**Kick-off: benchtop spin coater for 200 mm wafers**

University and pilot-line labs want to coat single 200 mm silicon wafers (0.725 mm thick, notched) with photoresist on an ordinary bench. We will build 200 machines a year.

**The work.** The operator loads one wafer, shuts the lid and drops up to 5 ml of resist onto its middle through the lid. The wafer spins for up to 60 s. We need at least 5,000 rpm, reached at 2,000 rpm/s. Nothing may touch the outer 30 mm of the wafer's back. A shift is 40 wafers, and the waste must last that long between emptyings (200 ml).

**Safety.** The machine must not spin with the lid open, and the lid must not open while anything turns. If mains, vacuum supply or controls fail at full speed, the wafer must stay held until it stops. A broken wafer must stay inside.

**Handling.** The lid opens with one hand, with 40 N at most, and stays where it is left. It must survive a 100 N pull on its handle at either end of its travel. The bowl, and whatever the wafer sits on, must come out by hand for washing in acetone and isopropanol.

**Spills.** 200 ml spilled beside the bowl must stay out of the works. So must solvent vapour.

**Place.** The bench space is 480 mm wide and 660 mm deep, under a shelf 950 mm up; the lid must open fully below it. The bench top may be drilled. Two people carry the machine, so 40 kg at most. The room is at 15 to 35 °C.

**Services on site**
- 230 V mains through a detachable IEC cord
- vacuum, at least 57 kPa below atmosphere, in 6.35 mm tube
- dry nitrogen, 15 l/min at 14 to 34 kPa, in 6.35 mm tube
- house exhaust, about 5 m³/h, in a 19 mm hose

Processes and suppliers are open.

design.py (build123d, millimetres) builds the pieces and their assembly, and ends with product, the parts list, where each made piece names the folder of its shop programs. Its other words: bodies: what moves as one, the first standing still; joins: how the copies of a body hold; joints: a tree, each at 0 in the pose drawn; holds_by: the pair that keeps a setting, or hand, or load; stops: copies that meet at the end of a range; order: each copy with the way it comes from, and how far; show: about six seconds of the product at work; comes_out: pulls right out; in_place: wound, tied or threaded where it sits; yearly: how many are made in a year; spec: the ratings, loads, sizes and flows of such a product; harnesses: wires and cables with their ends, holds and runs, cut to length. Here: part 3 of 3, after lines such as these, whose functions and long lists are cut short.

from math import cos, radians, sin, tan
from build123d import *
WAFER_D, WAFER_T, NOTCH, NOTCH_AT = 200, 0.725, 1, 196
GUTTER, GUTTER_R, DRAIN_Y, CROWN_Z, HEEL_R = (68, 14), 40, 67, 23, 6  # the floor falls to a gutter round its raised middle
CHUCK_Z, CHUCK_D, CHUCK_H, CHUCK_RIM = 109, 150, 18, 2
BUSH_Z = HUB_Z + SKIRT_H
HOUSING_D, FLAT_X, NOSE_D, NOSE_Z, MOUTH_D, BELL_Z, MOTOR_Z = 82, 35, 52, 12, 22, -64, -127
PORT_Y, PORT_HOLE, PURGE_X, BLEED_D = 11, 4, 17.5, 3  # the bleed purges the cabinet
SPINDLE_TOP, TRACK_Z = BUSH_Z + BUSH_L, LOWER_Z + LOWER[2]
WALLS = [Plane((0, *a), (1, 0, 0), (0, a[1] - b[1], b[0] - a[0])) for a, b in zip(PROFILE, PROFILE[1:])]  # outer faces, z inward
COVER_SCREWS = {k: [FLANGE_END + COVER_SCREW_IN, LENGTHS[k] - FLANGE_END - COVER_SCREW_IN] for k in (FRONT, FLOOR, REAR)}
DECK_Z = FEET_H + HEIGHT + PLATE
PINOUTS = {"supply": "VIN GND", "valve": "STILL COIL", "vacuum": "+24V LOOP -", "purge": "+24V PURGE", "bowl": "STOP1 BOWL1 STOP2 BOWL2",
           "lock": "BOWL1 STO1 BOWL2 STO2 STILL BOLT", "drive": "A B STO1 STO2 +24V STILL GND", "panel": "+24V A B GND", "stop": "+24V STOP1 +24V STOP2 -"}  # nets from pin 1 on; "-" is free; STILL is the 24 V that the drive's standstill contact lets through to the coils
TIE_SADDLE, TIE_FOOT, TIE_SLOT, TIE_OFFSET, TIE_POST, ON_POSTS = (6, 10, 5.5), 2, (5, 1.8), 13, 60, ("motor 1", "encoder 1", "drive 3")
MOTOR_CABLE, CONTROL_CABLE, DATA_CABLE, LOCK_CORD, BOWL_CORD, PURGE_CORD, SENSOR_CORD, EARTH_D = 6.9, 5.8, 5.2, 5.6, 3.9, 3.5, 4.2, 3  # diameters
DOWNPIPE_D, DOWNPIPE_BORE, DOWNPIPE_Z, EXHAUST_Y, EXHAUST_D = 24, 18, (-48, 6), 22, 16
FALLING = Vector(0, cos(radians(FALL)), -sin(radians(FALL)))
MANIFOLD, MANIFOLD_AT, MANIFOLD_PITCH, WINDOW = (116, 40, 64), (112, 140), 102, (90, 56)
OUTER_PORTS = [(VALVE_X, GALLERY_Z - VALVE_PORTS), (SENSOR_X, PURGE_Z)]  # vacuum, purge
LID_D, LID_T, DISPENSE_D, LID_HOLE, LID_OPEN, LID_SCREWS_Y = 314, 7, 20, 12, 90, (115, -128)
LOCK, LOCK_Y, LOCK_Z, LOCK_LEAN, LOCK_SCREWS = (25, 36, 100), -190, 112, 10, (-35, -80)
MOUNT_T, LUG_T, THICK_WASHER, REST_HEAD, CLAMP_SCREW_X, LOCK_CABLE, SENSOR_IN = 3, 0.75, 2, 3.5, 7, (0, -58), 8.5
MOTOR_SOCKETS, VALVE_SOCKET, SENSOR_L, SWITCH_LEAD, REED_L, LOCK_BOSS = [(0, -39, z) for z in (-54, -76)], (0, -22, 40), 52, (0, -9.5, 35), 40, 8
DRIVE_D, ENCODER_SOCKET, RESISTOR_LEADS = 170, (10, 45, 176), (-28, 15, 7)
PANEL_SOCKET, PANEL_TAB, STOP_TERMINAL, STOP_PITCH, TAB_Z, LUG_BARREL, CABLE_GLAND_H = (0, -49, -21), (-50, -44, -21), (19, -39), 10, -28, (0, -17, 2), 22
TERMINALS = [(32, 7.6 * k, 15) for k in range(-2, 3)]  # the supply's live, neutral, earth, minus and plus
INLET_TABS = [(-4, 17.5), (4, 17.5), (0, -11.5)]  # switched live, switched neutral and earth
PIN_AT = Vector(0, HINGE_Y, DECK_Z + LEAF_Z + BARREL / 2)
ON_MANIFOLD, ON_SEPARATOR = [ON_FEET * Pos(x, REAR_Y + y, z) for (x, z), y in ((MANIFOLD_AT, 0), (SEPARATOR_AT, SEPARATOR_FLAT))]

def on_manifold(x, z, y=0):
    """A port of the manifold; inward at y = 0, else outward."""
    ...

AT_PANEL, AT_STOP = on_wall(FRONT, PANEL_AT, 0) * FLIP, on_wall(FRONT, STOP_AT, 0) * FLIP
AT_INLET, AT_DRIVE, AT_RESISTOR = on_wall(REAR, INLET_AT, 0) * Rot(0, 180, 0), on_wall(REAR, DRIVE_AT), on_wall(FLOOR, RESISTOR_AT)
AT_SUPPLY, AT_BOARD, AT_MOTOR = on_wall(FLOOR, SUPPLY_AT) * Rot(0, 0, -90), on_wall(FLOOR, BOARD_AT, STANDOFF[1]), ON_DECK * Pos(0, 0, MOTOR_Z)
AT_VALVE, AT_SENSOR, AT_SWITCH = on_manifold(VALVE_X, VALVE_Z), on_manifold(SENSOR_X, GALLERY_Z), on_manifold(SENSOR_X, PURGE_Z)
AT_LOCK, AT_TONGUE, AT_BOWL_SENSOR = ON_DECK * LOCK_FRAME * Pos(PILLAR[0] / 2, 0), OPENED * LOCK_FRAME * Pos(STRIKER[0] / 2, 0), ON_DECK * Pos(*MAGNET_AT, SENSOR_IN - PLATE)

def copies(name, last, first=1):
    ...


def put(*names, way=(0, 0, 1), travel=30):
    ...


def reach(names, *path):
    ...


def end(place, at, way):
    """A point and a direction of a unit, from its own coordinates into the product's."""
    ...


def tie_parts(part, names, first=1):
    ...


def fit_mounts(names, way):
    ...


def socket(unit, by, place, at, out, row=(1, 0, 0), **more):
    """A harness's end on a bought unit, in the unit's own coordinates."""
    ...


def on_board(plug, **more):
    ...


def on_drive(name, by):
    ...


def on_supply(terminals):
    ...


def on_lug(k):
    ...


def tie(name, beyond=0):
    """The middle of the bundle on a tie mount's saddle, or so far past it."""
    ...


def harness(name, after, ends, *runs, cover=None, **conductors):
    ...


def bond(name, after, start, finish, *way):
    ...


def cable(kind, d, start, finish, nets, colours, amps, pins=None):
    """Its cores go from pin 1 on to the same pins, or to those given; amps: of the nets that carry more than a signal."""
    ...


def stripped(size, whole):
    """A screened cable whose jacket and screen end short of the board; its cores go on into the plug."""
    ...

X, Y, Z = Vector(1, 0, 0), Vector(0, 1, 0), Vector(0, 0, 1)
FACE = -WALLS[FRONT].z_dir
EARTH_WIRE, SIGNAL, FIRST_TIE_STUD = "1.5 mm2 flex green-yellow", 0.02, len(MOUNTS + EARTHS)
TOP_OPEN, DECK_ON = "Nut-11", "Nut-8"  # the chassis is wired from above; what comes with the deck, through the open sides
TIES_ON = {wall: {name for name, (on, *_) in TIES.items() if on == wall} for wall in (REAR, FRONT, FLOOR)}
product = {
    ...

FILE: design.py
    "joints": [
        {"name": "spin", "type": "hinge", "on": "frame", "moves": "spindle", "at": [0, 0, DECK_Z], "axis": [0, 0, 1]},
        {"name": "chuck", "type": "slide", "on": "spindle", "moves": "chuck", "at": [0, 0, DECK_Z + BUSH_Z], "axis": [0, 0, 1], "range": [0, 60], "comes_out": True},
        {"name": "lid", "type": "hinge", "on": "frame", "moves": "lid", "at": list(PIN_AT), "axis": [1, 0, 0], "range": [0, LID_OPEN], "holds_by": ["Moving leaf-1", "Fixed leaf-1"]},  # both hinges hold, with 4 N m each
        {"name": "emergency stop", "type": "slide", "on": "frame", "moves": "stop button", "at": list(AT_STOP.position), "axis": list(-FACE), "range": [0, 5], "holds_by": ["Stop button head-1", "Stop button body-1"]},  # it latches in, and a twist lets it out
        {"name": "mains", "type": "hinge", "on": "frame", "moves": "rocker", "at": list(end(AT_INLET, (0, 14, 1), Z)[0]), "axis": [0, 0, 1], "range": [0, 18], "holds_by": ["Mains rocker-1", "Mains inlet-1"]},
    ],
    "stops": [{"joint": "lid", "at": 0, "between": ["Lid arm-1", "Hinge post-1"]}, {"joint": "lid", "at": LID_OPEN, "between": ["Striker-1", "Rest bolt-1"]}],
    "harnesses": [  # no wire crosses a joint
        bond("Inlet", "Nut-5", on_lug(1), socket("Mains inlet", "spade 4.8", AT_INLET, (*INLET_TABS[2], TAB_Z), -Z), 110, [-55, 178, 65]),
        harness("Mains", "Nut-7",  # twin ferrules in the drive's plug loop live and neutral on to the supply
                {"inlet": socket("Mains inlet", "spade 4.8", AT_INLET, (0, INLET_TABS[0][1], TAB_Z), -Z, pitch=2 * INLET_TABS[1][0]), "supply": on_supply(TERMINALS[:2]), "case": on_supply(TERMINALS[2:3]),
                 "drive": on_drive("mains", "pluggable 5.08 3"), "pe1": on_lug(2), "pe2": on_lug(3)},
                ["inlet", 90, "mains 1", 50, "mains 2", 64, "mains 3", 110, "drive"], ["mains 3", 80, "supply"], ["mains 2", 105, [-90, 72, 40], [-65, 60, 48], "case"],
                ["pe1", 85, "earths 1", 100, "mains 1"], ["pe2", 100, "earths 1"],
                wires=[["L", "inlet.1", "drive.1", "1 mm2 brown", 4], ["N", "inlet.2", "drive.2", "1 mm2 blue", 4], ["PE", "pe2.1", "drive.3", EARTH_WIRE, 0],
                       ["L", "drive.1", "supply.1", "1 mm2 brown", 0.4], ["N", "drive.2", "supply.2", "1 mm2 blue", 0.4], ["PE", "pe1.1", "case.1", EARTH_WIRE, 0]]),
        harness("Brake", TOP_OPEN, {"resistor": socket("Brake resistor", "lead", AT_RESISTOR, RESISTOR_LEADS, Y, pitch=6), "drive": on_drive("brake", "pluggable 5.08 2")},
                ["resistor", 62, "brake 1", 135, "drive"], cover="twisted",
                wires=[[net, f"resistor.{k}", f"drive.{k}", "AWG18 silicone 600 V white", 0.8] for k, net in enumerate(("DC+", "BRAKE"), 1)]),
        harness("Supply", TOP_OPEN, {"supply": on_supply(TERMINALS[3:]), "board": on_board("supply")}, ["supply", 65, "supply 1", 105, "supply 2", 75, "board"], cover="twisted",
                wires=[["VIN", "supply.2", "board.1", "AWG20 red", 0.7], ["GND", "supply.1", "board.2", "AWG20 black", 0.7]]),
        harness("Manifold", TOP_OPEN,  # the sensor's angled plug is turned to leave between valve and purge hose
                {"coil": socket("Vacuum valve", "M8 3", AT_VALVE, VALVE_SOCKET, -Y), "sensor": socket("Vacuum sensor", "M12 4", AT_SENSOR, (0, 0, SENSOR_L), Z, exit=list(-(X + Z).normalized())),
                 "switch": socket("Purge switch", "lead", AT_SWITCH, SWITCH_LEAD, -Y), **{plug: on_board(plug) for plug in ("valve", "vacuum", "purge")}},
                ["coil", 68, "sensors 1", 120, "sensors 2", 131, "sensors 3", 105, "valve"], ["sensor", 145, "sensors 1"], ["switch", 85, "sensors 1"], ["sensors 3", 105, "vacuum"], ["sensors 3", 105, "purge"],
                cables=[cable("2x0.25 PUR cable", SENSOR_CORD, "valve", "coil", PINOUTS["valve"], "brown blue", {"STILL": 0.17, "COIL": 0.17}, pins=(1, 3)),
                        cable("2x0.25 PUR cable", SENSOR_CORD, "vacuum", "sensor", PINOUTS["vacuum"], "brown blue", {}, pins=(1, 3)),
                        cable("2x0.14 PUR cable", PURGE_CORD, "purge", "switch", PINOUTS["purge"], "brown white", {})]),
        harness("Drive control", TOP_OPEN, {"board": on_board("drive"), "strip": {"by": "strip", **tie("drive 1", 25)}, "drive": on_drive("control", "pluggable 3.81 8")},
                ["board", 60, "strip", 25, "drive 1", 75, "drive 2", 132, "drive 3", 115, "drive"],
                **stripped("0.14 mm2", cable("4x2x0.14 screened cable, grey", CONTROL_CABLE, "strip", "drive", PINOUTS["drive"] + " SCREEN", "green yellow grey pink red violet black clear", {"+24V": 0.34, "STILL": 0.34, "SCREEN": 0}))),
        harness("Panel", TOP_OPEN, {"board": on_board("panel"), "strip": {"by": "strip", **tie("panel 1", -15)}, "panel": socket("Touch panel", "pluggable 3.81 5", AT_PANEL, PANEL_SOCKET, -Y)},
                ["board", 70, "strip", 15, "panel 1", 86, "panel 2", 110, "panel"],
                **stripped("0.25 mm2", cable("2x2x0.25 screened cable, grey", DATA_CABLE, "strip", "panel", PINOUTS["panel"] + " SCREEN", "red green yellow black clear", {"+24V": 0.13, "GND": 0.13, "SCREEN": 0}))),
        bond("Panel", TOP_OPEN, on_lug(7), socket("Touch panel", "spade 4.8", AT_PANEL, PANEL_TAB, -Y), 110),
        harness("Emergency stop", TOP_OPEN,
                {"board": on_board("stop"), **{name: socket("Stop button contacts", "ferrule", AT_STOP, (s * STOP_TERMINAL[0], 0, STOP_TERMINAL[1]), s * X, Y, pitch=STOP_PITCH) for name, s in (("in", -1), ("out", 1))}},
                ["board", 65, "stop 2", 110, "stop 1", 115, [95, -228, 105], "in"], ["stop 1", 115, [115, -228, 105], "out"], cover="twisted",
                wires=[[net, f"board.{k}", pin, "AWG22 " + colour, SIGNAL] for k, (net, pin, colour) in enumerate(zip(PINOUTS["stop"].split(), ("in.1", "out.1", "in.2", "out.2"), ("red", "violet", "red", "grey")), 1)]),
        harness("Motor", DECK_ON,  # the screen lies on the shell of the motor's plug and on the drive's earth pole
                {"drive": on_drive("motor", "pluggable 5.08 4"), "motor": socket("Motor", "M12 power 4", AT_MOTOR, MOTOR_SOCKETS[0], -Y, Z, exit=list(-X))}, ["drive", 130, "motor 1", 125, "motor"],
                cables=[cable("4x0.75 screened 600 V cable, orange", MOTOR_CABLE, "drive", "motor", "U V W PE", "brown black grey green-yellow", {"U": 2.8, "V": 2.8, "W": 2.8, "PE": 0})]),
        harness("Encoder", DECK_ON,  # the screen lies on both shells
                {"drive": socket("Servo drive", "D-sub 9", AT_DRIVE, ENCODER_SOCKET, Z, Y), "motor": socket("Motor", "M12 8", AT_MOTOR, MOTOR_SOCKETS[1], -Y, Z, exit=list(-X))}, ["drive", 150, "encoder 1", 81, "motor"],
                cables=[cable("2x2x0.25 screened cable, green", DATA_CABLE, "drive", "motor", "ENC_5V ENC_0V DATA+ DATA-", "red black green yellow", {"ENC_5V": 0.2, "ENC_0V": 0.2})]),
        harness("Guard lock", DECK_ON,  # its contacts pass the gland, and go into their housing under the deck
                {"lock": socket("Guard lock", "lead", AT_LOCK, (LOCK[0] + LOCK_BOSS, *LOCK_CABLE), X, Y), "board": on_board("lock", fitted_in_place=True)},
                ["lock", 52, "gland", 124, "lock 1", 126, "lock 2", 68, "lock 3", 120, "board"],
                cables=[cable("6x0.25 PUR cable", LOCK_CORD, "board", "lock", PINOUTS["lock"], "green yellow grey pink brown white", {"STILL": 0.17, "BOLT": 0.17})]),
        harness("Bowl sensor", DECK_ON, {"sensor": socket("Bowl sensor", "lead", AT_BOWL_SENSOR, (0, 0, -REED_L), -Z), "board": on_board("bowl")},
                ["sensor", 125, "bowl 1", 145, "bowl 2", 126, "bowl 3", 130, "bowl 4", 110, "board"],
                cables=[cable("4x0.14 PUR cable", BOWL_CORD, "board", "sensor", PINOUTS["bowl"], "brown white blue black", {})]),
        bond("Deck", DECK_ON, on_lug(4), on_lug(10), 89, "deck 1", 95),
        *[bond(name, "Nut-10", on_lug(4 + k), on_lug(7 + k), 46, f"cover {k}", 150, [s * 165, -60, 55]) for name, k, s in (("Left cover", 1, -1), ("Right cover", 2, 1))],  # long enough to lay the cover down
    ],
    "order": [
        {"group": "drive", "steps": [  # the spindle meets each lip from behind, over a cone, and its cross holes pass neither
            put("Spindle housing"), put("Wave washer", way=-Z, travel=145), put("Upper bearing inner ring", "Upper bearing outer ring", way=-Z, travel=145),
            put("Upper lip seal", way=-Z, travel=130), put("Seal spacer", way=-Z, travel=130), put("Spindle", way=-Z, travel=215), put("Lower lip seal", way=-Z, travel=100),
            put("Lower bearing inner ring", "Lower bearing outer ring", way=-Z, travel=90), put("Shaft circlip", way=-Z, travel=80), put("Bore circlip", way=-Z, travel=80),
            reach(["Key-1"], -6 * X, -70 * Z), put("Drive pin", way=X), put("Coupling", way=-Z, travel=70), put("Motor", "Motor shaft", way=-Z, travel=40),
            put(*copies("Motor screw", 4), way=-Z, travel=120), put(*copies("Fitting", 2), way=X), put("Nose O-ring")]},
        {"group": "drain", "steps": [put("Drain socket"), put("Drain tube", way=-Z), put("Socket O-ring")]},
        {"group": "deck", "steps": [
            put("Deck"), put(*copies("Deck stud", 2), way=-Z), put("Earth lug-10", way=-Z), put("Nut-14", way=-Z), *fit_mounts(["bowl 1"], -Z),
            put("Bowl sensor", way=-Z), put("Sensor nut", way=-Z, travel=40),
            put("Hinge post", "Lock pillar"), put(*copies("Deck screw", 10, 5), way=-Z, travel=40), put("Guard lock", way=X), put(*copies("Lock screw", 2), way=X, travel=40),
            put("Cable gland"), put("Rest nut"), put("Rest bolt"), put("@drive", way=-Z, travel=110), put(*copies("Deck screw", 4), travel=40), put("@drain", way=-Z), put(*copies("Socket screw", 2), way=-Z)]},
        {"group": "manifold", "steps": [
            put("Manifold"), put("Dip tube", way=-Z), put("Gallery plug", way=X), put("Vacuum sensor", way=-Y), put("Purge switch", way=-Y), put(*copies("Fitting", 4, 3), way=-Y),
            put("Vacuum valve", way=-Y), put(*copies("Valve screw", 2), way=-Y, travel=70), put("Fitting-5", "Check valve", way=Y)]},
        {"group": "trap", "steps": [put("Trap jar"), put("Jar O-ring")]},
        {"group": "separator", "steps": [put("Separator"), put("Drain O-ring", way=-FALLING), put("Hose stub")]},
        {"group": "bowl", "steps": [put("Bowl"), put("Bowl magnet", way=-Z)]},
        {"group": "hub", "steps": [
            put("Hub"), put("Hub bushing", way=-Z, travel=60), put("Hub O-ring", way=-Z, travel=60), put("Chuck O-ring"), put("Chuck"),
            put("Chuck set screw-1", way=-X), put("Chuck set screw-2", way=X)]},
        {"group": "pane", "steps": [            put("Lid"), put("Lid ring", way=-Y), put(*copies("Lid bush", 3), way=-Y), put(*copies("Lid bush", 10, 4), way=Y),
            put(*copies("Lid washer", 7, 4), way=Y), put(*copies("Ring screw", 4), way=Y)]},
        {"group": "lid", "steps": [
            put("Lid arm"), put("Knob screw", way=-Y), put("Knob", way=Y), put("Striker", way=-Y), put(*copies("Striker screw", 2), way=Y), put("Lock tongue", way=X),
            put(*copies("Tongue screw", 2), way=X), put(*copies("Lid hanger", 3), way=-Y), put("@pane", way=-Y), put(*copies("Lid washer", 3), way=-Y),
            put(*copies("Lid screw", 3), way=-Y, travel=60)]},
        put("Chassis"),
        *[reach(copies("Clinch nut", first + 2 * k + 1, first + 2 * k), 20 * way, 40 * WALLS[wall].z_dir, -80 * way) for first, way in ((1, X), (7, -X)) for k, wall in enumerate(COVER_SCREWS)],
        put(*copies("Clinch nut", 16, 13), way=-Z, travel=8), put(*copies("Foot clinch nut", 4)),
        put(*copies("Stud", 2), *copies("Stud", 8, 5), way=Y), put(*copies("Stud", 4, 3), *copies("Stud", 11, 9), *copies("Standoff", 4), way=-Z),
        *[put(*tie_parts("Stud", names, FIRST_TIE_STUD), way=-WALLS[wall].z_dir) for wall, names in TIES_ON.items()],
        *[step for wall, names in TIES_ON.items() for step in fit_mounts(names.difference(ON_POSTS), WALLS[wall].z_dir)],
        put(*copies("Tie post", len(ON_POSTS))), *fit_mounts(ON_POSTS, Z),
        put(*copies("Foot lock nut", 4), way=-Z), put(*copies("Foot", 4), way=-Z, travel=40),
        put("Power supply"), put(*copies("Supply screw", 2), way=-Z), put("Controller board"), put(*copies("Board screw", 4)),
        put("Brake resistor"), put(*copies("Nut", 4, 3)), put("Servo drive", way=-Y), reach(copies("Nut", 2), -12 * Y, 50 * X, -80 * Y, 250 * Z),
        put("Mains inlet", "Mains rocker", way=Y, travel=40), put("Touch panel", "Touch screen", way=FACE, travel=45),
        *[reach(copies("Panel clamp", last, last - 1), 4.1 * FACE, 8 * way, -80 * FACE, 250 * Z) for last, way in ((2, -X), (4, X))], reach(copies("Panel screw", 4), -80 * FACE, 250 * Z),
        put("Stop button body", "Stop button head", way=FACE), put("Stop button nut", way=-FACE), put("Stop button contacts", way=-FACE),
        put("@manifold", way=Y, travel=80), put(*copies("Cabinet screw", 8, 7), way=-Y, travel=150),
        put(*copies("Earth lug", 3), way=-Y), put(*copies("Nut", 7, 5), way=-Y, travel=100), put("Earth lug-7"), put("Nut-11"),  # each lug comes crimped on its wire
        reach(["@deck"], -45 * Y, 240 * Z), put(*copies("Corner screw", 4)),
        put("@separator", way=FALLING), *[reach(copies(name, 2), -25 * Y, 40 * Z, -90 * Y, 300 * X) for name in ("Separator washer", "Separator screw")],
        reach(["Waste jar-1"], -35 * Z, 100 * Y), put("@trap", way=-Z, travel=40),
        {"put": ["Vacuum hose-1", "Purge hose-1"], "in_place": "threaded"},  # bent by hand and pushed into their fittings
        put("Earth lug-4", way=-Y), put("Nut-8", way=-Y), *[reach([name], 40 * Z, 80 * way) for k, way in ((5, -X), (6, X)) for name in (f"Earth lug-{k}", f"Nut-{k + 4}")],
        *[{"group": f"cover {k}", "steps": [put(f"Side cover-{k}"), put(f"Stud-{11 + k}", way=way), put(f"Earth lug-{7 + k}", way=-way), put(f"Nut-{11 + k}", way=-way)]} for k, way in ((1, -X), (2, X))],
        put("@cover 1", way=-X), put("@cover 2", way=X), put(*copies("Cover screw", 6), *copies("Cabinet screw", 3), way=-X), put(*copies("Cover screw", 12, 7), *copies("Cabinet screw", 6, 4), way=X),
        *[put(f"Fixed leaf-{k}", f"Moving leaf-{k}", travel=50) for k in (1, 2)], put(*copies("Hinge screw", 4)), put("@lid", way=-Y), put(*copies("Hinge screw", 8, 5), way=Y, travel=15),
        reach(["@bowl"], (SPINDLE_TOP + 2) * Z, 360 * X), put("@hub", travel=100), put("Wafer"),
    ],
    "show": [
        {"move": {"spin": 360}, "seconds": 1.5}, {"move": {"lid": LID_OPEN}, "seconds": 1},
        {"move": {"spin": 2160}, "seconds": 2.5, "steady": True}, {"move": {"lid": 0}, "seconds": 1},
    ],

    "spec": {
        "wafer": WAFER_D, "rpm": 6000, "volts": 230, "watts": 500, "mbar": 150, "range_c": [15, 35], "grams": 32000,
        "mates": [["Chuck-1", "wafer chuck 200", [0, 0, DECK_Z + CHUCK_Z], [0, 0, 1]], ["Wafer-1", "wafer 200"], ["Manifold-1", "G1/8"], ["Separator-1", "G1/2"], ["Spindle housing-1", "PCD 70"]],
        "vacuum": ["Chuck-1", "Hub-1", "Hub bushing-1", "Spindle-1", "Seal spacer-1", "Spindle housing-1", "Manifold-1", "Dip tube-1", "Trap jar-1"],
        "wetted": ["Bowl-1", "Chuck-1", "Hub-1", "Lid-1", "Lid ring-1", "Drain socket-1", "Drain tube-1", "Separator-1", "Waste jar-1"], "meets": ["photoresist", "acetone", "isopropanol", "N2"],
        "loads": [{"joint": "spin", "newton_metres": 3.8}, {"joint": "lid", "newtons": 100}],  # the motor's peak torque; a hand on the knob
        "flows": [
            {"of": "air", "bar": -0.85, "in": [0, 0, DECK_Z + CHUCK_Z - 2], "out": list(end(on_manifold(*OUTER_PORTS[0], MANIFOLD[1]), (0, 0, 10), Z)[0]), "bore": 2.5},
            {"of": "nitrogen", "bar": 0.3, "in": list(end(on_manifold(*OUTER_PORTS[1], MANIFOLD[1]), (0, 0, 10), Z)[0]), "out": [PURGE_X, PORT_Y, DECK_Z + NOSE_Z - 1], "bore": 2.5},
            {"of": "solvent", "bar": 0, "in": [0, DRAIN_Y, DECK_Z + GUTTER[1]], "out": list(end(ON_SEPARATOR, (0, 0, -70), Z)[0]), "bore": 13},
            {"of": "air", "bar": 0, "in": [0, DRAIN_Y, DECK_Z + GUTTER[1]], "out": list(end(ON_SEPARATOR, (0, EXHAUST_Y, 55), Z)[0]), "bore": 13},  # the exhaust
        ],
    },
}
